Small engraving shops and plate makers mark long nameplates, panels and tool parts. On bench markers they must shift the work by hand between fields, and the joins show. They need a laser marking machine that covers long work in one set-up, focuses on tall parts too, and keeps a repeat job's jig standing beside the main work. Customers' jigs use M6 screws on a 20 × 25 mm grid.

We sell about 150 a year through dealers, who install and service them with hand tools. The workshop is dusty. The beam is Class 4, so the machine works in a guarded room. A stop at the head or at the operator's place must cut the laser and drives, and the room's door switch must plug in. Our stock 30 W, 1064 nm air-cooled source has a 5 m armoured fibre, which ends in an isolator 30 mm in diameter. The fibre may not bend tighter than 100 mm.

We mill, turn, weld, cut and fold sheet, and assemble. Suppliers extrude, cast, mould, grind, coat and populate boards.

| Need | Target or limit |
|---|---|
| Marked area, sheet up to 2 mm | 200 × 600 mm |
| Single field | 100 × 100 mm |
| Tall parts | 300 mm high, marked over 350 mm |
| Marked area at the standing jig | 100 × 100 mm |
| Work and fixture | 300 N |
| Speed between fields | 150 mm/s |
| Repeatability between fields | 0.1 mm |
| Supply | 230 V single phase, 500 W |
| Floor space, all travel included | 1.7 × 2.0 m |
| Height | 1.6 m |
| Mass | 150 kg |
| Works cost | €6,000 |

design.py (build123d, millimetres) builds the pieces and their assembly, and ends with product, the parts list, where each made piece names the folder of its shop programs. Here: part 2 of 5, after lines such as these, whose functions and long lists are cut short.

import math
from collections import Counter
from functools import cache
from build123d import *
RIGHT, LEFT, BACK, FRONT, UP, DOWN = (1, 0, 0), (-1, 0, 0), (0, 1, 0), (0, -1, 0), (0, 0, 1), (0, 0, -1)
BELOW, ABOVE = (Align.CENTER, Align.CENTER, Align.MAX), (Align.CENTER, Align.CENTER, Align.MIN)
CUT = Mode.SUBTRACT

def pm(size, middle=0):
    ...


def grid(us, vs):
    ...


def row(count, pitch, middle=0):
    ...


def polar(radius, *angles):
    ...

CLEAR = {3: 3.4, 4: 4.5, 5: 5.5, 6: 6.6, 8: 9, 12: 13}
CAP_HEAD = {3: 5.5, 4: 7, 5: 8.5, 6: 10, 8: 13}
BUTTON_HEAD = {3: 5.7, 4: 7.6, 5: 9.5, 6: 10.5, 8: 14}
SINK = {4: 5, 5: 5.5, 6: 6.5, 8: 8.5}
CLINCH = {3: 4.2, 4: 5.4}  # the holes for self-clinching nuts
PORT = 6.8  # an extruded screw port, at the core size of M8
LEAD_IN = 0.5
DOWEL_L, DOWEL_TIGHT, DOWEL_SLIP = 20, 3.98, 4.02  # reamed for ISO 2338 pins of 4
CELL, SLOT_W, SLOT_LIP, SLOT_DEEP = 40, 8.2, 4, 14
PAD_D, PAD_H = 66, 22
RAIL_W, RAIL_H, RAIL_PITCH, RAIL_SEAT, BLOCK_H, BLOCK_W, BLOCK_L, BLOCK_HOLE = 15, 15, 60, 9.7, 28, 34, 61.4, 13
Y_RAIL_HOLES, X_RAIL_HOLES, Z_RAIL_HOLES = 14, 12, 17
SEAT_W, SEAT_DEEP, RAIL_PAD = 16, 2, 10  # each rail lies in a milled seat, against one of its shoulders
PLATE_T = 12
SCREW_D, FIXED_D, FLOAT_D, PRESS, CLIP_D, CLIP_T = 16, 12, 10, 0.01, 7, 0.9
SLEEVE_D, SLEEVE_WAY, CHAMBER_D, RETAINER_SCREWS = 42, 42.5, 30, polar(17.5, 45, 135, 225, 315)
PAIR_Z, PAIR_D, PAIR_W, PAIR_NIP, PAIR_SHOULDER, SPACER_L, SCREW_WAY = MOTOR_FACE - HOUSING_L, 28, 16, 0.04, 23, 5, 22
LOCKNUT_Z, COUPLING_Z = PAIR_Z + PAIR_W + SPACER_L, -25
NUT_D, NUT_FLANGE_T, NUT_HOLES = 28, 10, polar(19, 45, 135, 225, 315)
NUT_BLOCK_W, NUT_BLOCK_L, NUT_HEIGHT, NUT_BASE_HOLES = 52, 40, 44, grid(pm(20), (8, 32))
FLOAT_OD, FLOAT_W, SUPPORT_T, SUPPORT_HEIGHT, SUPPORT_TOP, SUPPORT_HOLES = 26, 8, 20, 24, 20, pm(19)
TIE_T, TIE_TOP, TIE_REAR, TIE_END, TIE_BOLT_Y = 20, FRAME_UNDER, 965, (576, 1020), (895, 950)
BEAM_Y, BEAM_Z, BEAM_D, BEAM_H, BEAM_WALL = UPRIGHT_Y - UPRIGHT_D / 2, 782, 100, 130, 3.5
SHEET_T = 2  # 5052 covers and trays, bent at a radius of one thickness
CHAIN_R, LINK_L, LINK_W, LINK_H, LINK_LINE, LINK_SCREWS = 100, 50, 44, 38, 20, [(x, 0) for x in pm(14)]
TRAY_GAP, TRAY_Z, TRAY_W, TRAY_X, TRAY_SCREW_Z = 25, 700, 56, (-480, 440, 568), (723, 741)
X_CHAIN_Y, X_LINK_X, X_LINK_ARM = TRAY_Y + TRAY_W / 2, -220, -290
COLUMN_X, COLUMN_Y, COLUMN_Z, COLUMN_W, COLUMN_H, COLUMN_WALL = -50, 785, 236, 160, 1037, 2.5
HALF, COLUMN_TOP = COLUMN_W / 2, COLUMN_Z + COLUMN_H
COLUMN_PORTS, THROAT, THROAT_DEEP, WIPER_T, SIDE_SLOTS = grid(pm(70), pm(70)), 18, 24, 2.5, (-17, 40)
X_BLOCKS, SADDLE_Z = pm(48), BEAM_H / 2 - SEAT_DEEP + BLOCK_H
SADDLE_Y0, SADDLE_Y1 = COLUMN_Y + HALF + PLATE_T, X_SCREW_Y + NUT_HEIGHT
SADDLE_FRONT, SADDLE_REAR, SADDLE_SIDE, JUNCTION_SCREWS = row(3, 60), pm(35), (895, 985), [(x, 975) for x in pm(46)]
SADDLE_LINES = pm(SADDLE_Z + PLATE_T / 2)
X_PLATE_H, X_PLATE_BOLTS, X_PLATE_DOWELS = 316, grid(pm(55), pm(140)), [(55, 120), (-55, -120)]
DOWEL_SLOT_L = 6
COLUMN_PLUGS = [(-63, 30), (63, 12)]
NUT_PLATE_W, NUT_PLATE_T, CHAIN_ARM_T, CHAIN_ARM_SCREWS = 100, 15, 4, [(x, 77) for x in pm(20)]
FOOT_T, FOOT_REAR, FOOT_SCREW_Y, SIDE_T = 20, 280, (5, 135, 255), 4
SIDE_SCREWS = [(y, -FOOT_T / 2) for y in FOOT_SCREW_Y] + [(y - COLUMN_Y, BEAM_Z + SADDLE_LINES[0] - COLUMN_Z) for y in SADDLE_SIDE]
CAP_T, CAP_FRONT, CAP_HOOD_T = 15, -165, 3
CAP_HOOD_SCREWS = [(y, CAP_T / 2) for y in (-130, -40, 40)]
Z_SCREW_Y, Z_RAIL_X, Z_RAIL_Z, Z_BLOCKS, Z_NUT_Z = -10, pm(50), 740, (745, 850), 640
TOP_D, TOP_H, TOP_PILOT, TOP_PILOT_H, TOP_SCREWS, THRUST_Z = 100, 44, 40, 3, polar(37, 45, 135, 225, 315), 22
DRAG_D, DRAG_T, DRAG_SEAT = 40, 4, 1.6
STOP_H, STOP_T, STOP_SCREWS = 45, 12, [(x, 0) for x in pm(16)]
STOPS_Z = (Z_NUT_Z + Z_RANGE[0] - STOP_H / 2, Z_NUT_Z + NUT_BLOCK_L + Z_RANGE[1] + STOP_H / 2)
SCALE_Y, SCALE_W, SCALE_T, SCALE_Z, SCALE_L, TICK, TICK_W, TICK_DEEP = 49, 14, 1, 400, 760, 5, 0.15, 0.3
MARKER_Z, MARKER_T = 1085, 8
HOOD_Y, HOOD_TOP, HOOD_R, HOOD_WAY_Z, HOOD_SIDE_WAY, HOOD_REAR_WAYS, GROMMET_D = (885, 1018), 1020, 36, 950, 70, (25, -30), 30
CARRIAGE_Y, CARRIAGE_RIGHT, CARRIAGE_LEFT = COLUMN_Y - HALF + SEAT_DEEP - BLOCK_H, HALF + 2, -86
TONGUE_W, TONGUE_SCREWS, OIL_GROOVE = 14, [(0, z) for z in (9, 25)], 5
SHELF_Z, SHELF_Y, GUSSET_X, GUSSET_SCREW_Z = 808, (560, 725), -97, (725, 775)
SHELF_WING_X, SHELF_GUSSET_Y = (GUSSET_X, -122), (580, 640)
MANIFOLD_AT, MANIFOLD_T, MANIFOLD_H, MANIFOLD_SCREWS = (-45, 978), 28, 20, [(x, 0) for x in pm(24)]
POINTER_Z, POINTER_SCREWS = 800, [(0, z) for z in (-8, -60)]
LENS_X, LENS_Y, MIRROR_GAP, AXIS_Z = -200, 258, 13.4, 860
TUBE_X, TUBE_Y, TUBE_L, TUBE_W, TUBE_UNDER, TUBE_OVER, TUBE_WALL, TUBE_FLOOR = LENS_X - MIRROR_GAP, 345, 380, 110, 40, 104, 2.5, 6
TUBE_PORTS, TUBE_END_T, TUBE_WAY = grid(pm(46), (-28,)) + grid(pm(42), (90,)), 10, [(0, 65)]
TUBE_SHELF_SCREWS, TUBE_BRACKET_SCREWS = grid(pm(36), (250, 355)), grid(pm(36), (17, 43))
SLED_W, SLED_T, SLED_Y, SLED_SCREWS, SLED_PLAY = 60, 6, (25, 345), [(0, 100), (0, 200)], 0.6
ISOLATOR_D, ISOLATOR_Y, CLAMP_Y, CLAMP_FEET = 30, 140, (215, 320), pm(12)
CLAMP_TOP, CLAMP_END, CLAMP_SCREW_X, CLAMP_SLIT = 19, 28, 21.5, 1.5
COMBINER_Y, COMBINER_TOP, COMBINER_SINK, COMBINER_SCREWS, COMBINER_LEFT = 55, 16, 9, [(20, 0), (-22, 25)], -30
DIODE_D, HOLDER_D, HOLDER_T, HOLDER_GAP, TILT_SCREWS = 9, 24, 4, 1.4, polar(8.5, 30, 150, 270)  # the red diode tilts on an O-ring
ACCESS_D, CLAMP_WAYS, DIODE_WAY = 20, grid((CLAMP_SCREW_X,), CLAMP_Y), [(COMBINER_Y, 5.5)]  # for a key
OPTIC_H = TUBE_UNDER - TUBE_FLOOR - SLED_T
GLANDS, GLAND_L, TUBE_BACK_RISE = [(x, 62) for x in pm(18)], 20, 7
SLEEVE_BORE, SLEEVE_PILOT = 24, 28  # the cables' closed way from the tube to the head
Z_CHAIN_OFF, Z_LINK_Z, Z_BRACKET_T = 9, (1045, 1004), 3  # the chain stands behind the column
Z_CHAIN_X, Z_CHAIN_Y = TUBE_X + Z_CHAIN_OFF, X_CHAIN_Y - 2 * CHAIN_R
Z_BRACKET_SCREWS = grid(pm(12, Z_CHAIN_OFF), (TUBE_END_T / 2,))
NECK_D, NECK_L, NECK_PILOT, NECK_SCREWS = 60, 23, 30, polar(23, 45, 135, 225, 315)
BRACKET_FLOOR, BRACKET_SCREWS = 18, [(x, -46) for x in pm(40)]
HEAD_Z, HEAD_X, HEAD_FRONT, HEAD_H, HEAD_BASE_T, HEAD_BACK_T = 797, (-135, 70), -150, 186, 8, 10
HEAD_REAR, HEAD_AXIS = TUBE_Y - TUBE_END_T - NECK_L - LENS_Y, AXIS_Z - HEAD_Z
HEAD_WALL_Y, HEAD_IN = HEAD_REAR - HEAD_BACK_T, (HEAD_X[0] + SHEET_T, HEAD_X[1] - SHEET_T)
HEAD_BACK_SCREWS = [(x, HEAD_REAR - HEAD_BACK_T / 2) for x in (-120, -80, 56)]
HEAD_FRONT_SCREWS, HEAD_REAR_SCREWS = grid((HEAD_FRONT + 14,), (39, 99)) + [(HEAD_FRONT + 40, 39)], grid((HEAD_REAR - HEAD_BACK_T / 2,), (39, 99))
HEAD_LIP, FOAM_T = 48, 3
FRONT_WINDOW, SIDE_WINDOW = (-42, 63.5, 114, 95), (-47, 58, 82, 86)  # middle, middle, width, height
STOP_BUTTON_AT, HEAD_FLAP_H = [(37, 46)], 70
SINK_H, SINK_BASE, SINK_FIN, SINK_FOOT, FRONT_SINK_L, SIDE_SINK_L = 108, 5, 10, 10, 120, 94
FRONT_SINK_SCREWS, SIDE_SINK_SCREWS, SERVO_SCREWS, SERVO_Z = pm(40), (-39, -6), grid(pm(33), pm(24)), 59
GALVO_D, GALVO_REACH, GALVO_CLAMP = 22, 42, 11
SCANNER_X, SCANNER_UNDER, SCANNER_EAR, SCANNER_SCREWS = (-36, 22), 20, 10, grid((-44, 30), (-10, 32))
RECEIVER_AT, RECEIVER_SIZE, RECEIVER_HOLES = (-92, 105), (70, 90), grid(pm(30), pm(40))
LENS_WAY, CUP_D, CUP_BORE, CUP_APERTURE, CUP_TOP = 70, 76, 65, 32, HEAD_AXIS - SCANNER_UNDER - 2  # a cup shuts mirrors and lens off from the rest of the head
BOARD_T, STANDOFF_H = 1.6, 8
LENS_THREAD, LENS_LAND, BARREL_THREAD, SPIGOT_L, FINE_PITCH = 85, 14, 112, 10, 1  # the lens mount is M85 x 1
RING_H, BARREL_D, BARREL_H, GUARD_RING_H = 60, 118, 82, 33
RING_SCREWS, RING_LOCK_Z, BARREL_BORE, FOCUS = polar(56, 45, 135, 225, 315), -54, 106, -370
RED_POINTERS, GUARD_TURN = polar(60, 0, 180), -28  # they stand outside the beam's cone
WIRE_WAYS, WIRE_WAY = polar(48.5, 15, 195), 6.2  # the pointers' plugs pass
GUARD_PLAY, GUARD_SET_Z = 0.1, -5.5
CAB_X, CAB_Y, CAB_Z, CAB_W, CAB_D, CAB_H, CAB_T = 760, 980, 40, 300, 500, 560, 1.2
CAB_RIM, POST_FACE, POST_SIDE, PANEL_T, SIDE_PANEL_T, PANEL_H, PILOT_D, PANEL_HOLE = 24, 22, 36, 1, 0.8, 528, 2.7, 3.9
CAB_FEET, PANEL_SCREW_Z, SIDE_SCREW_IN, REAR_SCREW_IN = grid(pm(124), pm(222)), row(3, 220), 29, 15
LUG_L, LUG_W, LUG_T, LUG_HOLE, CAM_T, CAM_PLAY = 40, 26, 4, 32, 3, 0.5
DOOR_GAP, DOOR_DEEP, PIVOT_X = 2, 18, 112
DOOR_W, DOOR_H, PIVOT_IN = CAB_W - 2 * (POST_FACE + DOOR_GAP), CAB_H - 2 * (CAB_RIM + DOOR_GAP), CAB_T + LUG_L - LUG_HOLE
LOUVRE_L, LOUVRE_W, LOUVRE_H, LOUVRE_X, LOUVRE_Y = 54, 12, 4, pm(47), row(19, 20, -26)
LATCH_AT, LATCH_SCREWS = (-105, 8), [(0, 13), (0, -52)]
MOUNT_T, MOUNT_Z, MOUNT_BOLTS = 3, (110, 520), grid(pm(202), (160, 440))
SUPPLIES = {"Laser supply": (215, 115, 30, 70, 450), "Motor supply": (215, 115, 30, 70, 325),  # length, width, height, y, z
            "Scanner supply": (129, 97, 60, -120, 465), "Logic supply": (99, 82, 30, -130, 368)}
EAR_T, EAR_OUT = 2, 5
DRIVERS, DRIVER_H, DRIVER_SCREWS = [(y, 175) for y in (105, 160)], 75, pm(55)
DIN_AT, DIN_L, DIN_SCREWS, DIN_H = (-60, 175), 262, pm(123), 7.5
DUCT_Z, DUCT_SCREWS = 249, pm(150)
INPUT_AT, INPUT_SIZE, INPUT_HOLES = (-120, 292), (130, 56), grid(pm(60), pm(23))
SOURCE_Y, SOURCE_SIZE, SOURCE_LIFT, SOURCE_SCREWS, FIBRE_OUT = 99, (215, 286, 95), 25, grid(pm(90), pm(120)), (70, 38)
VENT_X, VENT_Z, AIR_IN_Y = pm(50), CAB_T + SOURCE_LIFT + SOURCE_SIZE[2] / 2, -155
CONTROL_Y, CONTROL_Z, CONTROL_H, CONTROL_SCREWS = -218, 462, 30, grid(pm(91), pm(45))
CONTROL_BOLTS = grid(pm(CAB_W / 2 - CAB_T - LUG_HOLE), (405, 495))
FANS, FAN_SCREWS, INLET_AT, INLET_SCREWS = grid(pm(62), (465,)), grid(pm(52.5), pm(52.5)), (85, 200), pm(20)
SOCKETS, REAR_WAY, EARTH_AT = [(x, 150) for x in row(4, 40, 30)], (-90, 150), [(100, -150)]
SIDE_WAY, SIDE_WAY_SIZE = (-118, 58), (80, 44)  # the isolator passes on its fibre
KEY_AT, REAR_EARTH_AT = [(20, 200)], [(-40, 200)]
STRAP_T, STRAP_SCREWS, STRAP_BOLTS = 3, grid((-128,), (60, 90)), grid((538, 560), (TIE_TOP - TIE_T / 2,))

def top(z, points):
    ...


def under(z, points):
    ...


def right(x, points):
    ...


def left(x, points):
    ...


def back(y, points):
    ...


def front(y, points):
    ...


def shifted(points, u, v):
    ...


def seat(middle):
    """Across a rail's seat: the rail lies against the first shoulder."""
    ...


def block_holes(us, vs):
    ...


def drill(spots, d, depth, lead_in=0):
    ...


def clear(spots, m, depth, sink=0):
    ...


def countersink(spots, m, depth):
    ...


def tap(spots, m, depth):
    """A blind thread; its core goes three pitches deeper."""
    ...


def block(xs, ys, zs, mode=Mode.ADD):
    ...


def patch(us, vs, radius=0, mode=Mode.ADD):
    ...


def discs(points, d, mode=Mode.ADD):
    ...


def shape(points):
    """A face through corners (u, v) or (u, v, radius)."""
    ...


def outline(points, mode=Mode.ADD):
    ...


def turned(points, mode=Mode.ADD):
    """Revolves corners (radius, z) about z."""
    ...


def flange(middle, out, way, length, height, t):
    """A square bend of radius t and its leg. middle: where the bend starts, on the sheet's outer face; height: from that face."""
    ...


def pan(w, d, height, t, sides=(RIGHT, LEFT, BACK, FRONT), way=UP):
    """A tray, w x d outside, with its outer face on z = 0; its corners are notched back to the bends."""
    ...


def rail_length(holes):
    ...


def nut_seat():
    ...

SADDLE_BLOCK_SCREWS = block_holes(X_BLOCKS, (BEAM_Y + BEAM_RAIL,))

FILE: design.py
def make_saddle():
    """Its seat is z = 0 and its front edge y = 0; the lower one is the same piece turned over."""
    deep, mid = SADDLE_Y1 - SADDLE_Y0, PLATE_T / 2
    sides = [(y - SADDLE_Y0, mid) for y in SADDLE_SIDE]
    with BuildPart() as part:
        block(pm(HALF), (0, deep), (0, PLATE_T))
        clear(top(PLATE_T, shifted(SADDLE_BLOCK_SCREWS, 0, -SADDLE_Y0)), 4, PLATE_T, SINK[4])
        drill(top(PLATE_T, shifted(JUNCTION_SCREWS, 0, -SADDLE_Y0)), 4, PLATE_T)
        tap(front(0, grid(SADDLE_FRONT, (mid,))) + back(deep, grid(SADDLE_REAR, (mid,))), 6, 13)
        tap(right(HALF, sides) + left(-HALF, sides), 5, 10)
    return part.part


def make_x_plate():
    """A hole takes the column's upper dowel, and a slot that points at the hole takes the lower one."""
    upper, lower = X_PLATE_DOWELS
    with BuildPart() as part:
        with BuildSketch(Plane.XZ):
            RectangleRounded(COLUMN_W, X_PLATE_H, 3)
            RectangleRounded(110, 150, 15, mode=CUT)
            with Locations(lower):
                SlotOverall(DOWEL_SLOT_L, DOWEL_SLIP, math.degrees(math.atan2(upper[1] - lower[1], upper[0] - lower[0])), mode=CUT)
        extrude(amount=-PLATE_T)
        clear(front(0, grid(SADDLE_FRONT, SADDLE_LINES)), 6, PLATE_T, SINK[6])
        clear(front(0, X_PLATE_BOLTS), 6, PLATE_T)
        drill(front(0, [upper]), DOWEL_SLIP, PLATE_T)
    return part.part


X_NUT_SCREWS = [(z - NUT_BLOCK_L / 2, x) for x, z in NUT_BASE_HOLES]


def make_nut_plate():
    with BuildPart() as part:
        with BuildSketch(Plane.XZ):
            RectangleRounded(NUT_PLATE_W, 2 * (SADDLE_Z + PLATE_T), 3)
        extrude(amount=-NUT_PLATE_T)
        clear(back(NUT_PLATE_T, grid(SADDLE_REAR, SADDLE_LINES)), 6, NUT_PLATE_T)
        clear(back(NUT_PLATE_T, X_NUT_SCREWS), 5, NUT_PLATE_T, SINK[5])
        drill(back(NUT_PLATE_T, CHAIN_ARM_SCREWS), 5, NUT_PLATE_T)
    return part.part


X_LINK_Z, Z_LINK_GAP = TRAY_Z + 2 * (LINK_LINE + CHAIN_R), X_CHAIN_Y - LINK_LINE - SADDLE_Y1 - NUT_PLATE_T - CHAIN_ARM_T


def make_chain_arm():
    """Its flange carries the moving end of the X chain, its tab the fixed end of the Z chain."""
    t, high, (x0, x1) = CHAIN_ARM_T, X_LINK_Z - BEAM_Z - CHAIN_ARM_T, pm(30, X_LINK_ARM)
    tab_x, tab_z = Z_CHAIN_X - COLUMN_X, Z_LINK_Z[0] - BEAM_Z
    tab0, tab1 = pm(LINK_W / 2, tab_x)
    with BuildPart() as part:
        with BuildSketch(Plane.XZ):
            outline([(28, 64, 3), (28, 92, 3), (-90, 92, 20), (tab1, 170, 20), (tab1, tab_z + LINK_L / 2, 4), (tab0, tab_z + LINK_L / 2, 4), (tab0, high - 24, 15),
                     (x1, high - 24, 10), (x1, high), (x0, high), (x0, high - 50, 20), (tab0, 64, 20)])
        extrude(amount=-t)
        flange((X_LINK_ARM, 0, high), UP, BACK, x1 - x0, 58, t)
        clear(front(0, CHAIN_ARM_SCREWS), 5, t)
        clear(front(0, [(tab_x, tab_z + u) for u, _ in LINK_SCREWS]), 4, t)
        clear(under(high + t, shifted(LINK_SCREWS, X_LINK_ARM, X_CHAIN_Y - SADDLE_Y1 - NUT_PLATE_T)), 4, t)
    return part.part


HOOD_HALF, HOOD_HIGH, HOOD_WAY = HALF + 0.2, HOOD_TOP - BEAM_Z - SADDLE_Z - PLATE_T, HOOD_WAY_Z - BEAM_Z - SADDLE_Z - PLATE_T
HOOD_FRONT, HOOD_REAR = (y - SADDLE_Y0 for y in HOOD_Y)


def make_hood_wrap():
    """Stands over the upper saddle at z = 0; y = 0 is the saddle's front edge."""
    t, y0, y1, high = SHEET_T, HOOD_FRONT, HOOD_REAR, HOOD_HIGH
    with BuildPart() as part:
        with BuildSketch(Plane.YZ):
            outline([(y0, 1), (y0, high, 2 * t), (y1, high, HOOD_R), (y1, 1), (y1 - t, 1), (y1 - t, high - t, HOOD_R - t), (y0 + t, high - t, t), (y0 + t, 1)])
        extrude(amount=HOOD_HALF, both=True)
        drill(back(y1, grid(HOOD_REAR_WAYS, (HOOD_WAY,))), GROMMET_D, t)
    return part.part


def make_hood_cheek():
    with BuildPart() as part:
        with BuildSketch(Plane.YZ):
            outline([(HOOD_FRONT, -22, 4), (HOOD_REAR, -22, 8), (HOOD_REAR, HOOD_HIGH, HOOD_R), (HOOD_FRONT, HOOD_HIGH, 2 * SHEET_T)])
            discs([(HOOD_SIDE_WAY, HOOD_WAY)], GROMMET_D, CUT)
        extrude(amount=SHEET_T)
        clear(left(0, [(y - SADDLE_Y0, -PLATE_T / 2) for y in SADDLE_SIDE]), 5, SHEET_T)
    return part.part


Z_RAIL_SCREWS = grid(Z_RAIL_X, row(Z_RAIL_HOLES, RAIL_PITCH, Z_RAIL_Z))
Z_STOP_SCREWS = [p for z in STOPS_Z for p in shifted(STOP_SCREWS, 0, z)]


def column_profile():
    wall = COLUMN_WALL
    with BuildPart() as part:
        with BuildSketch():
            RectangleRounded(COLUMN_W, COLUMN_W, 3)
            RectangleRounded(COLUMN_W - 2 * wall, COLUMN_W - 2 * wall, 1, mode=CUT)
            for x, y in COLUMN_PORTS:
                patch(pm(8, x * 71 / 70), pm(8, y * 71 / 70), 2)
            patch(pm(THROAT / 2 + wall), (-HALF, THROAT_DEEP - HALF))
            patch(pm(22), (-HALF, RAIL_PAD - HALF))
            for s in pm(1):
                patch((s * 39, s * 64), (1 - HALF, RAIL_PAD - HALF))
                patch((s * 47, s * 64), (HALF - 11, HALF - 1))
                for y in SIDE_SLOTS:  # slots for M4 nuts
                    patch((s * (HALF - 9), s * HALF), pm(8, y))
                    patch((s * (HALF - 6.5), s * (HALF - wall)), pm(5.5, y), mode=CUT)
                    patch((s * (HALF - wall), s * HALF), pm(3, y), mode=CUT)
            patch(pm(THROAT / 2), (-HALF, 0), mode=CUT)
            discs(COLUMN_PORTS, PORT, CUT)
        extrude(amount=COLUMN_H)
    return part.part


def make_column():
    with BuildPart() as part:
        add(column_profile())
        for x in Z_RAIL_X:
            block(seat(x), (-HALF, SEAT_DEEP - HALF), (0, COLUMN_H), CUT)
        drill(under(0, COLUMN_PORTS) + top(COLUMN_H, COLUMN_PORTS), 8, 22)
        drill(front(SEAT_DEEP - HALF, shifted(Z_RAIL_SCREWS, 0, -COLUMN_Z)), 4, RAIL_PAD - SEAT_DEEP)
        drill(front(-HALF, shifted(Z_STOP_SCREWS, 0, -COLUMN_Z)), 6, RAIL_PAD)
        tap(front(-HALF, COLUMN_PLUGS), 5, 7)
        drill(back(HALF, shifted(X_PLATE_DOWELS, 0, BEAM_Z - COLUMN_Z)), DOWEL_TIGHT, 11)
        drill(back(HALF, shifted(X_PLATE_BOLTS, 0, BEAM_Z - COLUMN_Z)), 6, 11)
    return part.part


def make_column_foot():
    sides = [(y, -FOOT_T / 2) for y in FOOT_SCREW_Y]
    with BuildPart() as part:
        with BuildSketch():
            outline([(-115, -150, 2), (HALF, -150, 2), (HALF, FOOT_REAR, 2), (-HALF, FOOT_REAR, 2), (-HALF, -60, 9), (-115, -60, 2)])
            patch(pm(58), (95, FOOT_REAR - 15), 12, CUT)
        extrude(amount=-FOOT_T)
        with BuildSketch(Plane.XY.offset(-FOOT_T)):
            patch((-103, HALF - 12), (-138, -88), 12)
            patch(pm(54), (16, HALF), 12)
        extrude(amount=FOOT_T - 8, mode=CUT)
        clear(under(-FOOT_T, COLUMN_PORTS), 8, FOOT_T, SINK[8])
        drill(top(0, [(0, Z_SCREW_Y)]), 20, FOOT_T)
        drill(top(0, [(0, Z_SCREW_Y)]), FLOAT_OD, FLOAT_W + 1, LEAD_IN)  # H7: a 6000 floats in it
        tap(right(HALF, sides) + left(-HALF, sides), 5, 10)
    return part.part


def make_side_plate():
    high = BEAM_Z - SADDLE_Z - COLUMN_Z
    corners = [(-50, -FOOT_T), (FOOT_REAR, -FOOT_T), (FOOT_REAR, 97, 110), (135, 222, 130), (98, 325, 30), (252, high, 3), (65, high, 3), (65, 122, 60), (40, 42, 60), (-50, -5, 4)]
    with BuildPart() as part:
        with BuildSketch(Plane.YZ):
            outline(corners)
        extrude(amount=SIDE_T)
        clear(left(0, SIDE_SCREWS), 5, SIDE_T)
    return part.part


def make_column_cap():
    with BuildPart() as part:
        with BuildSketch():
            outline([(-HALF, CAP_FRONT, 4), (HALF, CAP_FRONT, 4), (HALF, HALF, 3), (-HALF, HALF, 3)])
        extrude(amount=CAP_T)
        with BuildSketch():
            patch(pm(HALF - 16), (CAP_FRONT + 10, -HALF - 6), 12)
        extrude(amount=CAP_T - 5, mode=CUT)
        clear(top(CAP_T, COLUMN_PORTS), 8, CAP_T, SINK[8])
        drill(top(CAP_T, [(0, Z_SCREW_Y)]), TOP_PILOT, CAP_T, LEAD_IN)
        drill(top(CAP_T, shifted(TOP_SCREWS, 0, Z_SCREW_Y)), 6, CAP_T)
        tap(right(HALF, CAP_HOOD_SCREWS) + left(-HALF, CAP_HOOD_SCREWS), 3, 9)
    return part.part


CAP_FACE, CAP_BROW, CAP_CHIN = CAP_FRONT - CAP_HOOD_T, CAP_T - 42, CAP_T - 118
CAP_SWEEP = [(CAP_FACE, CAP_BROW), (-128, CAP_BROW, 45), (-HALF - 2, CAP_CHIN)]


def make_cap_hood():  # its left cheek is a piece of its own
    t = CAP_HOOD_T
    with BuildPart() as part:
        block((-HALF, HALF - t), (CAP_FACE, CAP_FRONT), (CAP_BROW, CAP_T))
        flange((HALF - t, CAP_FACE, (CAP_CHIN + CAP_T) / 2), RIGHT, BACK, CAP_T - CAP_CHIN, HALF - CAP_FACE, t)
        with BuildSketch(Plane.YZ):
            outline([*CAP_SWEEP, (CAP_FACE, CAP_CHIN)])
        extrude(amount=HALF + t, mode=CUT)
        countersink(right(HALF + t, CAP_HOOD_SCREWS), 3, t)
    return part.part


def make_cap_cheek():
    with BuildPart() as part:
        with BuildSketch(Plane.YZ):
            outline([*CAP_SWEEP, (HALF, CAP_CHIN), (HALF, CAP_T), (CAP_FACE, CAP_T)])
        extrude(amount=CAP_HOOD_T)
        countersink(left(0, CAP_HOOD_SCREWS), 3, CAP_HOOD_T)
    return part.part


def make_bearing_housing():
    r, pilot, c = TOP_D / 2, TOP_PILOT / 2 - 0.02, LEAD_IN
    with BuildPart() as part:
        turned([(0, -TOP_PILOT_H), (pilot - c, -TOP_PILOT_H), (pilot, c - TOP_PILOT_H), (pilot, 0), (r, 0), (r, TOP_H - 2), (r - 2, TOP_H), (0, TOP_H)])
        drill(top(TOP_H, [(0, 0)]), 22, TOP_H + TOP_PILOT_H)
        drill(under(-TOP_PILOT_H, [(0, 0)]), PAIR_D - 0.02, 8, c)  # N7 for a 6001
        drill(top(TOP_H, [(0, 0)]), 26.4, TOP_H - THRUST_Z)  # the housing washer of a 51101
        drill(top(TOP_H, [(0, 0)]), CHAMBER_D, TOP_H - THRUST_Z - 4)
        drill(top(TOP_H, [(0, 0)]), DRAG_D + 0.4, DRAG_SEAT)
        clear(top(TOP_H, TOP_SCREWS), 6, TOP_H, SINK[6])
    return part.part


def make_z_stop():
    with BuildPart() as part:
        with BuildSketch(Plane.XZ):
            RectangleRounded(48, STOP_H, 3)
        extrude(amount=STOP_T)
        clear(front(-STOP_T, STOP_SCREWS), 6, STOP_T, SINK[6])
    return part.part


def scale_ticks():
    """Height and length of each tick."""
    return [(k * TICK, 10 if k % 10 == 0 else 7 if k % 2 == 0 else 4) for k in range(1, SCALE_L // TICK)]


def make_height_scale():
    with BuildPart() as part:
        block((0, SCALE_T), (0, SCALE_W), (0, SCALE_L))
        add([Solid.make_box(TICK_DEEP, long, TICK_W, Plane((SCALE_T - TICK_DEEP, 0, z - TICK_W / 2))) for z, long in scale_ticks()], mode=CUT)
    return part.part


def make_height_marker():
    with BuildPart() as part:
        with BuildSketch(Plane.YZ):
            outline([(-22, -16, 3), (22, -16, 3), (22, 16, 3), (8, 16, 2), (8, 9, 4.5), (-8, 9, 4.5), (-8, 16, 2), (-22, 16, 3)])
        extrude(amount=MARKER_T)
        clear(left(0, [(0, 0)]), 4, MARKER_T)
    return part.part


# ======== Z carriage and beam tube
def make_z_nut_block():
    w, blade, tip = NUT_BLOCK_W / 2, TONGUE_W / 2, CARRIAGE_Y - COLUMN_Y - Z_SCREW_Y
    half = [(blade, tip), (blade, -22, 7), (w, -22, 4), (w, 20, 4)]
    with BuildPart() as part:
        with BuildSketch():
            outline(half + [(-p[0], *p[1:]) for p in half[::-1]])
        extrude(amount=NUT_BLOCK_L)
        nut_seat()
        block(pm(OIL_GROOVE / 2), (tip, 0), (NUT_BLOCK_L - OIL_GROOVE, NUT_BLOCK_L), CUT)  # the oil line lies in it, and ends in the well over the nut
        tap(front(tip, TONGUE_SCREWS), 6, 13)
    return part.part


Z_BLOCK_SCREWS, Z_TONGUE_SCREWS = block_holes(Z_RAIL_X, Z_BLOCKS), shifted(TONGUE_SCREWS, 0, Z_NUT_Z)


def make_z_carriage():
    """Its back is y = 0, and z = 0 is the shelf's seat."""
    corners = [(-20, 590, 6), (20, 590, 6), (20, 712, 9), (CARRIAGE_RIGHT, 712, 3), (CARRIAGE_RIGHT, 885, 3), (-10, 885, 9), (-10, 990, 3), (-HALF, 990, 3),
               (-HALF, SHELF_Z, 4.5), (-134, SHELF_Z), (-104, 700, 15), (-70, 680, 40), (-20, 615, 20)]
    with BuildPart() as part:
        with BuildSketch(Plane.XZ):
            outline([(p[0], p[1] - SHELF_Z, *p[2:]) for p in corners])
        extrude(amount=PLATE_T)
        clear(front(-PLATE_T, shifted(Z_BLOCK_SCREWS, 0, -SHELF_Z)), 4, PLATE_T, SINK[4])
        clear(front(-PLATE_T, shifted(Z_TONGUE_SCREWS, 0, -SHELF_Z)), 6, PLATE_T, SINK[6])
        clear(back(0, [(GUSSET_X, z - SHELF_Z) for z in GUSSET_SCREW_Z]), 6, PLATE_T)
        drill(back(0, shifted(MANIFOLD_SCREWS, MANIFOLD_AT[0], MANIFOLD_AT[1] - SHELF_Z)), 4, PLATE_T)
        tap(top(0, grid(SHELF_WING_X, (-PLATE_T / 2,))), 6, 13)
        tap(right(CARRIAGE_RIGHT, shifted(POINTER_SCREWS, -PLATE_T / 2, POINTER_Z - SHELF_Z)), 4, 9)
    return part.part


def make_shelf_gusset():
    reach = SHELF_Y[0] - CARRIAGE_Y + PLATE_T
    with BuildPart() as part:
        with BuildSketch(Plane.YZ):
            outline([(0, 0), (reach, 0), (reach, -100, 3), (0, -112)])
        extrude(amount=PLATE_T / 2, both=True)
        tap(back(0, [(0, z - SHELF_Z) for z in GUSSET_SCREW_Z]), 6, 15)
        tap(top(0, [(0, y - CARRIAGE_Y + PLATE_T) for y in SHELF_GUSSET_Y]), 6, 13)
    return part.part


SHELF_SCREWS = shifted(grid(SHELF_WING_X, (CARRIAGE_Y - PLATE_T / 2,)) + grid((GUSSET_X,), SHELF_GUSSET_Y), COLUMN_X - TUBE_X, -TUBE_Y)


def make_shelf():
    """Across and along, it is measured like the tube that lies on it."""
    with BuildPart() as part:
        with BuildSketch():
            patch((-TUBE_W / 2, COLUMN_X + CARRIAGE_LEFT - TUBE_X), [y - TUBE_Y for y in SHELF_Y], 3)
            with Locations(*TUBE_SHELF_SCREWS):
                SlotCenterToCenter(14, CLEAR[5], rotation=90, mode=CUT)
        extrude(amount=PLATE_T)
        clear(top(PLATE_T, SHELF_SCREWS), 6, PLATE_T, SINK[6])
    return part.part


def make_oil_manifold():
    with BuildPart() as part:
        block(pm(32), (-MANIFOLD_T, 0), pm(MANIFOLD_H / 2))
        clear(front(-MANIFOLD_T, MANIFOLD_SCREWS), 4, MANIFOLD_T, SINK[4])
        drill(top(MANIFOLD_H / 2, [(0, -MANIFOLD_T / 2)]), 5, MANIFOLD_H)  # M5 for the oil line's fitting
        tap(top(MANIFOLD_H / 2, [(0, -MANIFOLD_T / 2)]), 8, 9)
    return part.part


def make_height_pointer():  # its arm reaches the scale
    reach = COLUMN_Y + SCALE_Y + 2 - CARRIAGE_Y + PLATE_T / 2
    with BuildPart() as part:
        with BuildSketch(Plane.YZ):
            outline([(-8, -68, 2), (26, -68, 2), (26, -14, 6), (reach - 12, -5), (reach, -1), (reach, 0), (-8, 0, 2)])
        extrude(amount=SHEET_T)
        clear(left(0, POINTER_SCREWS), 4, SHEET_T)
    return part.part


ACCESS_WAYS = top(TUBE_OVER, CLAMP_WAYS) + left(3 - TUBE_W / 2, DIODE_WAY)


def tube_corners(inset=0.0):
    w, skirt = TUBE_W / 2 - inset, -10 - inset
    half = [(w, inset - TUBE_UNDER, 2), (w, skirt), (w - 3, skirt + 3), (w - 3, TUBE_OVER - 7 - inset / 2), (w - 10 + inset / 2, TUBE_OVER - inset)]
    return half + [(-p[0], *p[1:]) for p in half[::-1]]


def make_beam_tube():
    """The laser runs along its y axis."""
    with BuildPart() as part:
        with BuildSketch(Plane.XZ):
            outline(tube_corners())
            outline(tube_corners(TUBE_WALL), CUT)
            patch(pm(TUBE_W / 2 - 2), (1 - TUBE_UNDER, TUBE_FLOOR - TUBE_UNDER))
            for s in pm(1):  # two ribs guide the sled
                patch((s * (SLED_W + SLED_PLAY) / 2, s * (SLED_W / 2 + 3)), (1 - TUBE_UNDER, TUBE_FLOOR + 3 - TUBE_UNDER))
            for x, z in TUBE_PORTS:
                patch((x - math.copysign(5, x), math.copysign(TUBE_W / 2 - 1 - 3 * (z > 0), x)), pm(5, z), 1.5)
            discs(TUBE_PORTS, 4.2, CUT)
        extrude(amount=-TUBE_L)
        drill(front(0, TUBE_PORTS) + back(TUBE_L, TUBE_PORTS), 5, 14)
        drill(under(-TUBE_UNDER, TUBE_SHELF_SCREWS + TUBE_BRACKET_SCREWS), 5, TUBE_FLOOR)
        clear(under(-TUBE_UNDER, SLED_SCREWS), 5, TUBE_FLOOR)
        drill(ACCESS_WAYS, ACCESS_D, TUBE_WALL)
    return part.part


def tube_end(rise):
    w = TUBE_W / 2
    extrude(Plane.XZ * shape([(-w, -TUBE_UNDER, 2), (w, -TUBE_UNDER, 2), (w, TUBE_OVER + rise, 10), (-w, TUBE_OVER + rise, 10)]), amount=TUBE_END_T)


def make_tube_front():
    with BuildPart() as part:
        tube_end(0)
        clear(front(-TUBE_END_T, TUBE_PORTS), 5, TUBE_END_T, SINK[5])
        drill(front(-TUBE_END_T, [(0, 0)]), NECK_PILOT, TUBE_END_T, LEAD_IN)
        drill(back(0, TUBE_WAY), SLEEVE_PILOT, TUBE_END_T)
        clear(back(0, NECK_SCREWS), 4, TUBE_END_T)
    return part.part


def make_tube_back():
    with BuildPart() as part:
        tube_end(TUBE_BACK_RISE)
        clear(back(0, TUBE_PORTS), 5, TUBE_END_T, SINK[5])
        drill(back(0, [(0, 0)]), 32, TUBE_END_T)  # M32 x 1.5: the isolator passes
        drill(back(0, GLANDS[:1]), 25, TUBE_END_T)  # M25 x 1.5: the scanner cable's plugs pass
        drill(back(0, GLANDS[1:]), 16, TUBE_END_T)  # M16 x 1.5
        tap(top(TUBE_OVER + TUBE_BACK_RISE, shifted(Z_BRACKET_SCREWS, 0, -TUBE_END_T)), 4, 8)
    return part.part


def make_link_bracket():
    """It lies on the tube's back plate, and carries the moving end of the Z chain."""
    t, face, link = Z_BRACKET_T, Z_CHAIN_Y - LINK_LINE - TUBE_Y - TUBE_L, Z_LINK_Z[1] - AXIS_Z - TUBE_OVER - TUBE_BACK_RISE
    with BuildPart() as part:
        block(pm(LINK_W / 2, Z_CHAIN_OFF), (0, face - 2 * t), (0, t))
        flange((Z_CHAIN_OFF, face - 2 * t, 0), BACK, UP, LINK_W, link + LINK_L / 2, t)
        clear(under(0, Z_BRACKET_SCREWS), 4, t)
        clear(back(face, [(Z_CHAIN_OFF, link + u) for u, _ in LINK_SCREWS]), 4, t)
    return part.part


def make_cable_sleeve():
    bore, pilot, r, end = SLEEVE_BORE / 2, SLEEVE_PILOT / 2 - 0.05, SLEEVE_PILOT / 2 + 2, NECK_L + 3
    with BuildPart() as part:
        turned([(bore, -3), (pilot, -3), (pilot, 0), (r, 0), (r, NECK_L), (pilot, NECK_L), (pilot, end), (bore, end)])
    return part.part


def make_neck():
    r, pilot, c = NECK_D / 2, NECK_PILOT / 2 - 0.02, LEAD_IN
    with BuildPart() as part:
        turned([(8, -3), (pilot - c, -3), (pilot, c - 3), (pilot, 0), (r, 0), (r, NECK_L), (pilot, NECK_L), (pilot, NECK_L + 3 - c), (pilot - c, NECK_L + 3), (8, NECK_L + 3)])
        drill(top(NECK_L, NECK_SCREWS), 4, NECK_L)
    return part.part


def make_head_bracket():
    w, y0 = TUBE_W / 2 + 0.5, -TUBE_END_T - NECK_L
    with BuildPart() as part:
        block(pm(w + 5), (y0, y0 + 90), (-TUBE_UNDER - BRACKET_FLOOR, -3))
        block(pm(w), (y0, y0 + 90), (-TUBE_UNDER, 0), CUT)
        clear(under(-TUBE_UNDER - BRACKET_FLOOR, TUBE_BRACKET_SCREWS), 5, BRACKET_FLOOR, SINK[5])
        tap(front(y0, BRACKET_SCREWS), 5, 13)
    return part.part


CLAMP_SCREWS = grid(CLAMP_FEET, CLAMP_Y)


def make_optics_sled():
    with BuildPart() as part:
        block(pm(SLED_W / 2), SLED_Y, (-SLED_T, 0))
        countersink(under(-SLED_T, CLAMP_SCREWS), 4, SLED_T)
        drill(top(0, shifted(COMBINER_SCREWS, 0, COMBINER_Y)), 4, SLED_T)
        drill(top(0, SLED_SCREWS), 5, SLED_T)
    return part.part


CLAMP_OUTLINE = [(-CLAMP_TOP, -OPTIC_H), (CLAMP_END, -OPTIC_H), (CLAMP_END, CLAMP_TOP), (-CLAMP_TOP, CLAMP_TOP, 10)]


def make_isolator_clamp():
    with BuildPart() as part:
        with BuildSketch(Plane.XZ):
            outline(CLAMP_OUTLINE)
            patch((0, CLAMP_END), pm(CLAMP_SLIT / 2), mode=CUT)
        extrude(amount=10, both=True)
        drill(front(-10, [(0, 0)]), ISOLATOR_D, 20, LEAD_IN)  # H7
        clear(top(CLAMP_TOP, [(CLAMP_SCREW_X, 0)]), 4, CLAMP_TOP, SINK[4])
        tap(top(0, [(CLAMP_SCREW_X, 0)]), 4, 13)
        tap(under(-OPTIC_H, grid(CLAMP_FEET, (0,))), 4, 8)
    return part.part


def make_combiner_mount():
    face = math.sqrt(2)  # the glass, 1 thick, has its mirror face on the beam
    with BuildPart() as part:
        with BuildSketch(Plane.XY.offset(-OPTIC_H)):
            outline([(COMBINER_LEFT, -13, 2), (-19, -13, 2), (-19, 19 + face, 5.5), (12 + face, -12, 2), (28, -12, 2), (28, 32, 2), (COMBINER_LEFT, 32, 2)])
        extrude(amount=OPTIC_H + COMBINER_TOP)
        drill(back(32, [(0, 0)]), 14, 44)
        drill(left(COMBINER_LEFT, [(0, 0)]), DIODE_D + 0.8, 11)
        tap(left(COMBINER_LEFT, TILT_SCREWS), 3, 8)
        clear(top(COMBINER_TOP, COMBINER_SCREWS), 4, OPTIC_H + COMBINER_TOP, COMBINER_SINK)
    return part.part


def make_diode_holder():
    with BuildPart() as part:
        with BuildSketch():
            Circle(HOLDER_D / 2)
        extrude(amount=HOLDER_T)
        drill(under(0, [(0, 0)]), DIODE_D + 0.1, HOLDER_T)
        clear(under(0, [(u, -v) for u, v in TILT_SCREWS]), 3, HOLDER_T)
    return part.part


# ======== Head
FRONT_SINK_Y, SIDE_SINK_X = HEAD_FRONT + SHEET_T + 0.5 + SINK_FIN + SINK_BASE, HEAD_IN[1] - 0.5 - SINK_FIN - SINK_BASE
SINK_SCREWS = [(FRONT_WINDOW[0] + u, FRONT_SINK_Y + 3) for u in FRONT_SINK_SCREWS] + [(SIDE_SINK_X - 3, SIDE_WINDOW[0] + u) for u in SIDE_SINK_SCREWS]

def make_head_base():
    with BuildPart() as part:
        block(HEAD_IN, (HEAD_FRONT, HEAD_REAR), (0, HEAD_BASE_T))
        drill(under(0, [(0, 0)]), LENS_WAY, HEAD_BASE_T)
        drill(under(0, WIRE_WAYS), WIRE_WAY, HEAD_BASE_T)
        countersink(top(HEAD_BASE_T, RING_SCREWS), 4, HEAD_BASE_T)
        clear(under(0, HEAD_BACK_SCREWS + SINK_SCREWS), 4, HEAD_BASE_T)
    return part.part


def on_beam(points):
    """From the tube's axis to the head's coordinates."""
    return shifted(points, -MIRROR_GAP, HEAD_AXIS)


HEAD_SCANNER_SCREWS, RECEIVER_POSTS = shifted(SCANNER_SCREWS, 0, HEAD_AXIS), shifted(RECEIVER_HOLES, *RECEIVER_AT)


def make_head_back():
    t, high = HEAD_BACK_T, HEAD_H - SHEET_T
    sides = [(t / 2, z) for _, z in HEAD_REAR_SCREWS]
    with BuildPart() as part:
        with BuildSketch(Plane.XZ):
            outline([(HEAD_IN[0], HEAD_BASE_T), (HEAD_IN[1], HEAD_BASE_T), (HEAD_IN[1], high, 3), (HEAD_IN[0], high, 3)])
        extrude(amount=-t)
        drill(back(t, on_beam([(0, 0)])), NECK_PILOT, t, LEAD_IN)
        drill(back(t, on_beam(TUBE_WAY)), SLEEVE_PILOT, t)
        clear(front(0, on_beam(NECK_SCREWS)), 4, t, SINK[4])
        clear(front(0, on_beam(BRACKET_SCREWS)), 5, t)
        drill(front(0, HEAD_SCANNER_SCREWS), 4, t)
        drill(front(0, RECEIVER_POSTS), 3, t)
        tap(under(HEAD_BASE_T, [(x, t / 2) for x, _ in HEAD_BACK_SCREWS]), 4, 10)
        tap(right(HEAD_IN[1], sides) + left(HEAD_IN[0], sides), 3, 8)
    return part.part


def make_head_cover():
    t, (x0, x1), (u, v, w, h) = SHEET_T, HEAD_X, SIDE_WINDOW
    with BuildPart() as part:
        block((x0 + 2 * t, x1 - 2 * t), (HEAD_FRONT, HEAD_REAR), (HEAD_H - t, HEAD_H))
        for x, out, high in ((x0 + 2 * t, LEFT, HEAD_H - HEAD_FLAP_H), (x1 - 2 * t, RIGHT, HEAD_H)):
            flange((x, (HEAD_FRONT + HEAD_REAR) / 2, HEAD_H), out, DOWN, HEAD_REAR - HEAD_FRONT, high, t)
        with BuildSketch(Plane.YZ.offset(x1)):
            patch(pm(w / 2, u), pm(h / 2, v), 3)
        extrude(amount=-t, mode=CUT)
        clear(right(x1, HEAD_FRONT_SCREWS + HEAD_REAR_SCREWS), 3, x1 - x0)
    return part.part


def make_head_flap():
    with BuildPart() as part:
        block((0, SHEET_T), (HEAD_FRONT, HEAD_REAR), (0, HEAD_FLAP_H - 0.5))
        clear(left(0, [(y, z) for y, z in HEAD_FRONT_SCREWS + HEAD_REAR_SCREWS if z < HEAD_FLAP_H]), 3, SHEET_T)
    return part.part


HEAD_FACE_H = HEAD_H - SHEET_T - HEAD_BASE_T
HEAD_FACE_AT = (sum(HEAD_X) / 2, HEAD_BASE_T + HEAD_FACE_H / 2)


def make_head_front():
    """Its face is z = 0 and looks to +z; y is up."""
    t, wide, (u, v, w, h) = SHEET_T, HEAD_IN[1] - HEAD_IN[0], FRONT_WINDOW
    with BuildPart() as part:
        pan(wide, HEAD_FACE_H, HEAD_LIP, t, (RIGHT, LEFT, BACK), DOWN)
        with BuildSketch():
            patch(pm(w / 2, u - HEAD_FACE_AT[0]), pm(h / 2, v - HEAD_FACE_AT[1] + 3), 3)
            discs(shifted(STOP_BUTTON_AT, -HEAD_FACE_AT[0], -HEAD_FACE_AT[1]), 22.5)  # the standard 22 button hole
        extrude(amount=-t, mode=CUT)
        drill(right(wide / 2, [(z - HEAD_FACE_AT[1], HEAD_FRONT - y) for y, z in HEAD_FRONT_SCREWS]), CLINCH[3], wide)
    return part.part


def heat_sink(length, screws):
    """Its fins point to -y; the servo board lies on y = 0."""
    with BuildPart() as part:
        with BuildSketch(Plane.YZ):
            patch((-SINK_BASE, 0), (0, SINK_H))
            patch((-SINK_BASE, SINK_FOOT - 2), (0, 14))
            for z in row(12, 9.5, SINK_H / 2):
                patch((-SINK_BASE - SINK_FIN, -1), pm(1.75, z), 0.8)
        extrude(amount=length / 2, both=True)
        drill(under(0, grid(screws, (3,))), 4, 14)
        drill(back(0, shifted(SERVO_SCREWS, 0, SERVO_Z)), 3, SINK_BASE)
    return part.part


def make_front_heat_sink():
    return heat_sink(FRONT_SINK_L, FRONT_SINK_SCREWS)


def make_side_heat_sink():
    return heat_sink(SIDE_SINK_L, SIDE_SINK_SCREWS)


def make_scanner_block():
    """The origin is the middle of the second mirror."""
    (x0, x1), rear, reach = SCANNER_X, HEAD_WALL_Y, GALVO_REACH
    ear = rear - SCANNER_EAR
    with BuildPart() as part:
        with BuildSketch(Plane.XY.offset(-SCANNER_UNDER)):
            outline([(x0, -reach), (x1, -reach), (x1, ear), (x1 + 14, ear), (x1 + 14, rear), (x0 - 14, rear), (x0 - 14, ear), (x0, ear)])
        extrude(amount=SCANNER_UNDER + reach)
        with BuildSketch(Plane.XY.offset(-SCANNER_UNDER)):
            patch((-29, 15), pm(20), 5.5)
        extrude(amount=SCANNER_UNDER + 20, mode=CUT)
        drill(top(reach, [(-MIRROR_GAP, 0)]) + front(-reach, [(0, 0)]), GALVO_D, 28, LEAD_IN)  # H7 for the motors
        drill(back(rear, [(-MIRROR_GAP, 0)]), 14, rear - 15)
        drill(left(x0, [(0, reach - GALVO_CLAMP)]), 4, 14)
        drill(right(x1, [(GALVO_CLAMP - reach, 0)]), 4, 14)
        clear(back(rear, SCANNER_SCREWS), 4, SCANNER_EAR)
    return part.part


def make_lens_cup():
    spigot, bore, aperture = LENS_WAY / 2 - 0.1, CUP_BORE / 2, CUP_APERTURE / 2
    with BuildPart() as part:
        turned([(bore, 2), (spigot, 2), (spigot, HEAD_BASE_T), (CUP_D / 2, HEAD_BASE_T), (CUP_D / 2, CUP_TOP), (aperture, CUP_TOP), (aperture, CUP_TOP - 3), (bore, CUP_TOP - 3)])
    return part.part


def make_lens_ring():
    r, z = BARREL_THREAD / 2, -RING_H  # the socket: a recess for the spigot's run-out, the thread, its own run-out
    socket = [(r + 0.5, z), (r + 0.5, z + 2.5), (r, z + 2.5), (r, z + SPIGOT_L + 1), (r - 0.5, z + SPIGOT_L + 1), (r - 0.5, z + SPIGOT_L + 3)]
    with BuildPart() as part:
        turned([(LENS_THREAD / 2, 0), (63, 0), (63, -36), (61, -38), (60, -38), (60, -RING_H), *socket, (52, socket[-1][1]), (52, -LENS_LAND), (LENS_THREAD / 2, -LENS_LAND)])
        tap(top(0, RING_SCREWS), 4, 9)
        drill(top(0, WIRE_WAYS), WIRE_WAY, LENS_LAND)
        drill(front(-60, [(0, RING_LOCK_Z)]), 4, 5)
    return part.part


def make_barrel():
    r, thread, bore, end = BARREL_D / 2, BARREL_THREAD / 2, BARREL_BORE / 2, BARREL_H / 2
    upper, lower = ([(r, end), (spigot, end), (spigot, end + SPIGOT_L - 0.7), (spigot - 0.7, end + SPIGOT_L), (bore, end + SPIGOT_L)] for spigot in (thread, thread - GUARD_PLAY / 2))
    with BuildPart() as part:
        turned(upper + [(a, -b) for a, b in lower[::-1]])
    return part.part


def guard_sets(radius):
    return right(radius, [(0, GUARD_SET_Z)]) + back(radius, [(0, GUARD_SET_Z)])


def make_guard_ring():
    """It slides on, so that the pointers' leads aren't twisted."""
    r, floor, h = BARREL_THREAD / 2, -SPIGOT_L - 1, GUARD_RING_H
    with BuildPart() as part:
        turned([(BARREL_BORE / 2, floor), (r, floor), (r, -LEAD_IN), (r + LEAD_IN, 0), (66, 0), (67, -1), (67, 1 - h), (66, -h), (BARREL_BORE / 2, -h)])
        drill(guard_sets(67), 4, 12)
        tap(under(-h, RED_POINTERS), 8, 10)
    return part.part


def board(size, holes):
    with BuildPart() as part:
        with BuildSketch():
            Rectangle(*size)
            discs(holes, 3.2, CUT)
        extrude(amount=BOARD_T)
    return part.part


def make_receiver_board():
    return board(RECEIVER_SIZE, RECEIVER_HOLES)


def make_input_board():
    return board(INPUT_SIZE, INPUT_HOLES)


# ======== Cabinet
def make_cabinet_top():
    with BuildPart() as part:
        pan(CAB_W, CAB_D, CAB_RIM, CAB_T, way=DOWN)
    return part.part


def make_cabinet_floor():
    with BuildPart() as part:
        pan(CAB_W, CAB_D, CAB_RIM, CAB_T)
        for points, m in ((CAB_FEET, 12), (shifted(SOURCE_SCREWS, 0, SOURCE_Y), 5), (STRAP_SCREWS, 4)):
            clear(under(0, points), m, CAB_T)
        with BuildSketch():  # the air comes in here and through the door
            with Locations(*grid((0,), row(12, 11.5, AIR_IN_Y))):
                SlotOverall(132, 8)
        extrude(amount=CAB_T, mode=CUT)
    return part.part


def post(drilled_face):
    """The cabinet's corner is its z axis; the narrow leg runs along x."""
    t, high = CAB_T, CAB_H - 2 * CAB_RIM
    with BuildPart() as part:
        block((0, t), (2 * t, POST_SIDE), pm(high / 2))
        flange((0, 2 * t, 0), FRONT, RIGHT, high, POST_FACE, t)
        drill(left(0, grid((SIDE_SCREW_IN,), PANEL_SCREW_Z)), PILOT_D, t)
        if drilled_face:
            drill(front(0, grid((REAR_SCREW_IN,), PANEL_SCREW_Z)), PILOT_D, t)
    return part.part


def make_front_post():
    return post(False)


def make_rear_post():
    return post(True)


def make_weld_lug():
    with BuildPart() as part:
        block((0, LUG_L), pm(LUG_W / 2), (0, LUG_T))
        drill(under(0, [(LUG_HOLE, 0)]), 4, LUG_T)
    return part.part


SIDE_PANEL_SCREWS, REAR_PANEL_SCREWS = grid(pm(CAB_D / 2 - SIDE_SCREW_IN), PANEL_SCREW_Z), grid(pm(CAB_W / 2 - REAR_SCREW_IN), PANEL_SCREW_Z)


def side_panel(way):
    with BuildPart() as part:
        with BuildSketch(Plane.YZ):
            RectangleRounded(CAB_D - 44, PANEL_H, 3)
            discs(SIDE_PANEL_SCREWS, PANEL_HOLE, CUT)
            if way:
                with Locations((SIDE_WAY[0], SIDE_WAY[1] - CAB_H / 2)):
                    SlotOverall(*SIDE_WAY_SIZE, mode=CUT)
        extrude(amount=SIDE_PANEL_T)
    return part.part


def make_right_panel():
    return side_panel(False)


def make_left_panel():
    return side_panel(True)


REAR_FAN_SCREWS, REAR_INLET_SCREWS = [p for at in FANS for p in shifted(FAN_SCREWS, *at)], [(INLET_AT[0] + u, INLET_AT[1]) for u in INLET_SCREWS]


def make_rear_panel():
    """Heights count from the cabinet's floor."""
    with BuildPart() as part:
        with BuildSketch(Plane.XZ):
            patch(pm(CAB_W / 2 - 8), pm(PANEL_H / 2, CAB_H / 2), 3)
            discs(shifted(REAR_PANEL_SCREWS, 0, CAB_H / 2), PANEL_HOLE, CUT)
            discs(REAR_FAN_SCREWS, CLEAR[4], CUT)
            discs(REAR_INLET_SCREWS, CLEAR[3], CUT)
            discs(SOCKETS, 16.2, CUT)
            discs(KEY_AT, 22.5, CUT)  # the standard 22 button hole
            discs([REAR_WAY], 32.3, CUT)  # for an M32 gland
            patch(pm(14.5, INLET_AT[0]), pm(24, INLET_AT[1]), 2, CUT)
            for v in row(10, 11):
                with Locations(*shifted(FANS, 0, v)):
                    SlotOverall(round(2 * math.sqrt(58 ** 2 - v ** 2)), 6, mode=CUT)
            with Locations(*grid(VENT_X, row(7, 11, VENT_Z))):  # 9,700 mm2 for the source's two vents of 76
                SlotOverall(88, 8, mode=CUT)
        extrude(amount=-PANEL_T)
    return part.part


def louvre():
    """The hood of one louvre, from the door's face up; it is open to -y."""
    l, w, h = LOUVRE_L / 2, LOUVRE_W / 2, LOUVRE_H
    with BuildPart() as hood:
        with BuildSketch(Plane.XZ):
            outline([(-l, 0), (l, 0), (l - h, h), (h - l, h)])
        extrude(amount=w, both=True)
        with BuildSketch(Plane.YZ):
            outline([(-w, 0), (w, 0), (-w, h)])
        extrude(amount=l, both=True, mode=Mode.INTERSECT)
    return hood.part


def make_door():
    """Its face is z = 0 and looks to +z; y is up."""
    t, hood = CAB_T, louvre()
    with BuildPart() as part:
        pan(DOOR_W, DOOR_H, DOOR_DEEP, t, way=DOWN)
        with Locations(*grid(LOUVRE_X, LOUVRE_Y)):
            add(hood)
        with Locations(*[(x, y, -t) for x, y in grid(LOUVRE_X, LOUVRE_Y)]):
            add(hood, mode=CUT)
        drill(top(0, [LATCH_AT]), 12.2, t)
        clear(top(0, shifted(LATCH_SCREWS, *LATCH_AT)), 3, t)
        drill(back(DOOR_H / 2, [(PIVOT_X, -PIVOT_IN)]) + front(-DOOR_H / 2, [(PIVOT_X, -PIVOT_IN)]), 5.8, t)
    return part.part


def make_latch_cam():
    with BuildPart() as part:
        with BuildSketch():
            patch((-28, 8), pm(8), 5)
            Rectangle(6.2, 6.2, mode=CUT)
        extrude(amount=-CAM_T)
    return part.part


MOUNT_SUPPLY_SCREWS = [(y + u, z) for long, _, _, y, z in SUPPLIES.values() for u in pm(long / 2 + EAR_OUT)]
MOUNT_DRIVER_SCREWS = [(y, z + u) for y, z in DRIVERS for u in DRIVER_SCREWS]
MOUNT_RAIL_SCREWS, MOUNT_DUCT_SCREWS = [(DIN_AT[0] + u, DIN_AT[1]) for u in DIN_SCREWS], grid(DUCT_SCREWS, (DUCT_Z,))
MOUNT_UNIT_SCREWS, MOUNT_POSTS = MOUNT_SUPPLY_SCREWS + MOUNT_DRIVER_SCREWS + MOUNT_RAIL_SCREWS + MOUNT_DUCT_SCREWS, shifted(INPUT_HOLES, *INPUT_AT)


def make_mounting_plate():
    with BuildPart() as part:
        with BuildSketch(Plane.YZ):
            patch(pm(211), MOUNT_Z, 3)
            discs(MOUNT_BOLTS, CLEAR[4], CUT)
            discs(MOUNT_UNIT_SCREWS, CLINCH[4], CUT)
            discs(MOUNT_POSTS, CLINCH[3], CUT)
        extrude(amount=-MOUNT_T)
    return part.part


def make_controller_panel():
    with BuildPart() as part:
        with BuildSketch(Plane.XZ):
            patch(pm(126), (395, CONTROL_Z + 54), 3)
            discs(CONTROL_BOLTS, CLEAR[4], CUT)
            discs(shifted(CONTROL_SCREWS, 0, CONTROL_Z), CLEAR[3], CUT)
        extrude(amount=SHEET_T)
    return part.part


def make_cabinet_strap():
    """It keeps the cabinet in its place, so that nothing pulls on the fibre; its slots leave the feet free to be levelled."""
    t, screws, (x0, x1) = STRAP_T, shifted(STRAP_SCREWS, CAB_X, CAB_Y), pm(22, sum(x for x, _ in STRAP_BOLTS) / 2)
    y0, (far_x, far_y) = TIE_END[1] + 2 * t, screws[1]
    with BuildPart() as part:
        with BuildSketch():
            outline([(x0, y0), (far_x + 12, y0, 3), (far_x + 12, far_y + 12, 3), (x1 + 30, far_y + 12, 10), (x0, y0 + 25, 10)])
        extrude(amount=-t)
        flange(((x0 + x1) / 2, y0, -t), FRONT, UP, x1 - x0, TIE_TOP - CAB_Z + 10, t)
        clear(top(0, screws), 4, t)
        with BuildSketch(Plane.XZ.offset(-TIE_END[1])):
            with Locations(*shifted(STRAP_BOLTS, 0, -CAB_Z)):
                SlotCenterToCenter(16, CLEAR[6], rotation=90)
        extrude(amount=-t, mode=CUT)
    return part.part


# ======== Bought parts, to their catalogue sizes
def hexagon(across, zs, mode=Mode.ADD):
    extrude(Pos(0, 0, zs[0]) * shape(polar(across / math.sqrt(3), *range(0, 360, 60))), amount=zs[1] - zs[0], dir=UP, mode=mode)


def lathed(*points):
    with BuildPart() as part:
        turned(list(points))
    return part.part


def ring(bore, d, z0, z1):
    return lathed((bore / 2, z0), (d / 2, z0), (d / 2, z1), (bore / 2, z1))


def screw(name):
    """The face that bears on the work is z = 0."""
    kind, size = name.split()
    d, long = (float(v) for v in size.lstrip("M").split("x"))
    r, tip = d / 2, min(0.12 * d, 0.6)
    head = {"ISO4762": lambda: [(r, 0), (CAP_HEAD[d] / 2, 0), (CAP_HEAD[d] / 2, 0.9 * d), (0.45 * CAP_HEAD[d], d)],
            "ISO7380": lambda: [(r, 0), (BUTTON_HEAD[d] / 2, 0), (BUTTON_HEAD[d] / 2, 0.08 * d), (0.45 * BUTTON_HEAD[d], 0.22 * d), (0.4 * d, 0.55 * d)],
            "ISO10642": lambda: [(r, -0.62 * d), (1.12 * d, 0)], "ISO4026": lambda: [(r, 0)],
            "TAPPING": lambda: [(r, 0), (3.3, 0), (3.3, 1.7), (2.2, 2.9)]}[kind]()
    crown = head[-1][1]
    with BuildPart() as part:
        turned([(0, -long), (r - tip, -long), (r, tip - long), *head, (0, crown)])
        hexagon(d * (0.8 if kind == "ISO4762" else 0.5), (crown - 0.45 * d, crown), CUT)
    return part.part


def nut(d, across, high):
    with BuildPart() as part:
        hexagon(across, (0, high))
        drill(under(0, [(0, 0)]), d, high)
    return part.part


def stop_nut(d, across, high):
    """A nut with a nylon insert over its hexagon."""
    with BuildPart() as part:
        hexagon(across, (0, 0.8 * d))
        Cylinder(across / 2 - 0.3, high, align=ABOVE)
        drill(under(0, [(0, 0)]), d, high)
    return part.part


def clinch_nut(d, body, high):
    return lathed((d / 2, -0.9), (CLINCH[d] / 2, -0.9), (CLINCH[d] / 2, 0), (body / 2, 0), (body / 2, high), (d / 2, high))


def bearing_nut():
    with BuildPart() as part:
        turned([(FIXED_D / 2, 0), (9, 0), (10.5, 1), (10.5, 5), (9, 5), (9, 7.6), (FIXED_D / 2, 7.6)])
        with PolarLocations(10.5, 4):
            Box(3, 3, 5, align=ABOVE, mode=CUT)
    return part.part


def e_clip():
    with BuildPart() as part:
        add(ring(CLIP_D, 14, 0, CLIP_T))
        block((0, 7), pm(2.9), (0, CLIP_T), CUT)
    return part.part


def slot_nut(m, wide=13.5, lip=SLOT_LIP, thick=5.5, neck=7.8, long=20):
    """The profile's face is z = 0."""
    with BuildPart() as part:
        block(pm(long / 2), pm(wide / 2), (-lip - thick, -lip))
        block(pm(long / 2), pm(neck / 2), (-lip, -lip / 2))
        drill(top(0, [(0, 0)]), m, lip + thick)
    return part.part


def foot_pad():
    return lathed((0, 0), (PAD_D / 2, 0, 2), (PAD_D / 2, 12, 4), (14, PAD_H, 4), (6, PAD_H), (6, 8), (0, 8))


def foot_stud(high):
    with BuildPart() as part:
        turned([(0, 8), (6, 8), (6, high - 1), (5, high), (0, high)])
        hexagon(14, (PAD_H, PAD_H + 6))
    return part.part


def rail_section(play=0.0):
    w = RAIL_W / 2 + play
    half = [(w, 0), (w, 7), (w - 1.5, 8.5), (w - 1.5, 10), (w, 11.5), (w, RAIL_H + play)]
    return Plane.YZ * shape(half + [(-u, v) for u, v in half[::-1]])


def rail(holes):
    with BuildPart() as part:
        extrude(rail_section(), amount=rail_length(holes) / 2, both=True)
        spots = top(RAIL_H, grid(row(holes, RAIL_PITCH), (0,)))
        drill(spots, CLEAR[4], RAIL_H)
        drill(spots, 7.5, RAIL_H - RAIL_SEAT)
    return part.part


def rail_block():
    with BuildPart() as part:
        block(pm(20), pm(BLOCK_W / 2), (4.3, BLOCK_H))
        block(pm(BLOCK_L / 2), pm(BLOCK_W / 2 - 0.6), (4.3, BLOCK_H - 1))  # end caps with their wipers
        extrude(rail_section(0.04), amount=BLOCK_L, both=True, mode=CUT)
        drill(top(BLOCK_H, block_holes((0,), (0,))), 4, 6)
    return part.part


def float_end(shoulder, d=SCREW_D):
    """The corners of a screw's far end: a k5 journal for the 6000, and the groove for its clip."""
    r, groove, end = (FLOAT_D + PRESS) / 2, shoulder - FLOAT_W, shoulder - 12
    return [(0, end), (r - LEAD_IN, end), (r, end + LEAD_IN), (r, groove - CLIP_T - 0.05), (CLIP_D / 2, groove - CLIP_T - 0.05), (CLIP_D / 2, groove), (r, groove),
            (r, shoulder), (7, shoulder), (d / 2, shoulder + d / 2 - 7)]


def ball_screw(reach):
    """Along the drive's axis; reach: from the mounting face to the floating bearing's middle."""
    stub, tip = LOCKNUT_Z + 10, COUPLING_Z + 12
    return lathed(*float_end(FLOAT_W / 2 - reach), (SCREW_D / 2, PAIR_Z), (FIXED_D / 2, PAIR_Z), (FIXED_D / 2, stub), (FLOAT_D / 2, stub), (FLOAT_D / 2, tip), (0, tip))


def screw_nut(d):
    with BuildPart() as part:
        Cylinder(24, NUT_FLANGE_T, align=BELOW)
        Box(48, 40, NUT_FLANGE_T, align=BELOW, mode=Mode.INTERSECT)
        Cylinder(NUT_D / 2, 32, align=ABOVE)
        drill(top(32, [(0, 0)]), d + 0.1, 32 + NUT_FLANGE_T)
        clear(top(0, NUT_HOLES), 5, NUT_FLANGE_T)
    return part.part
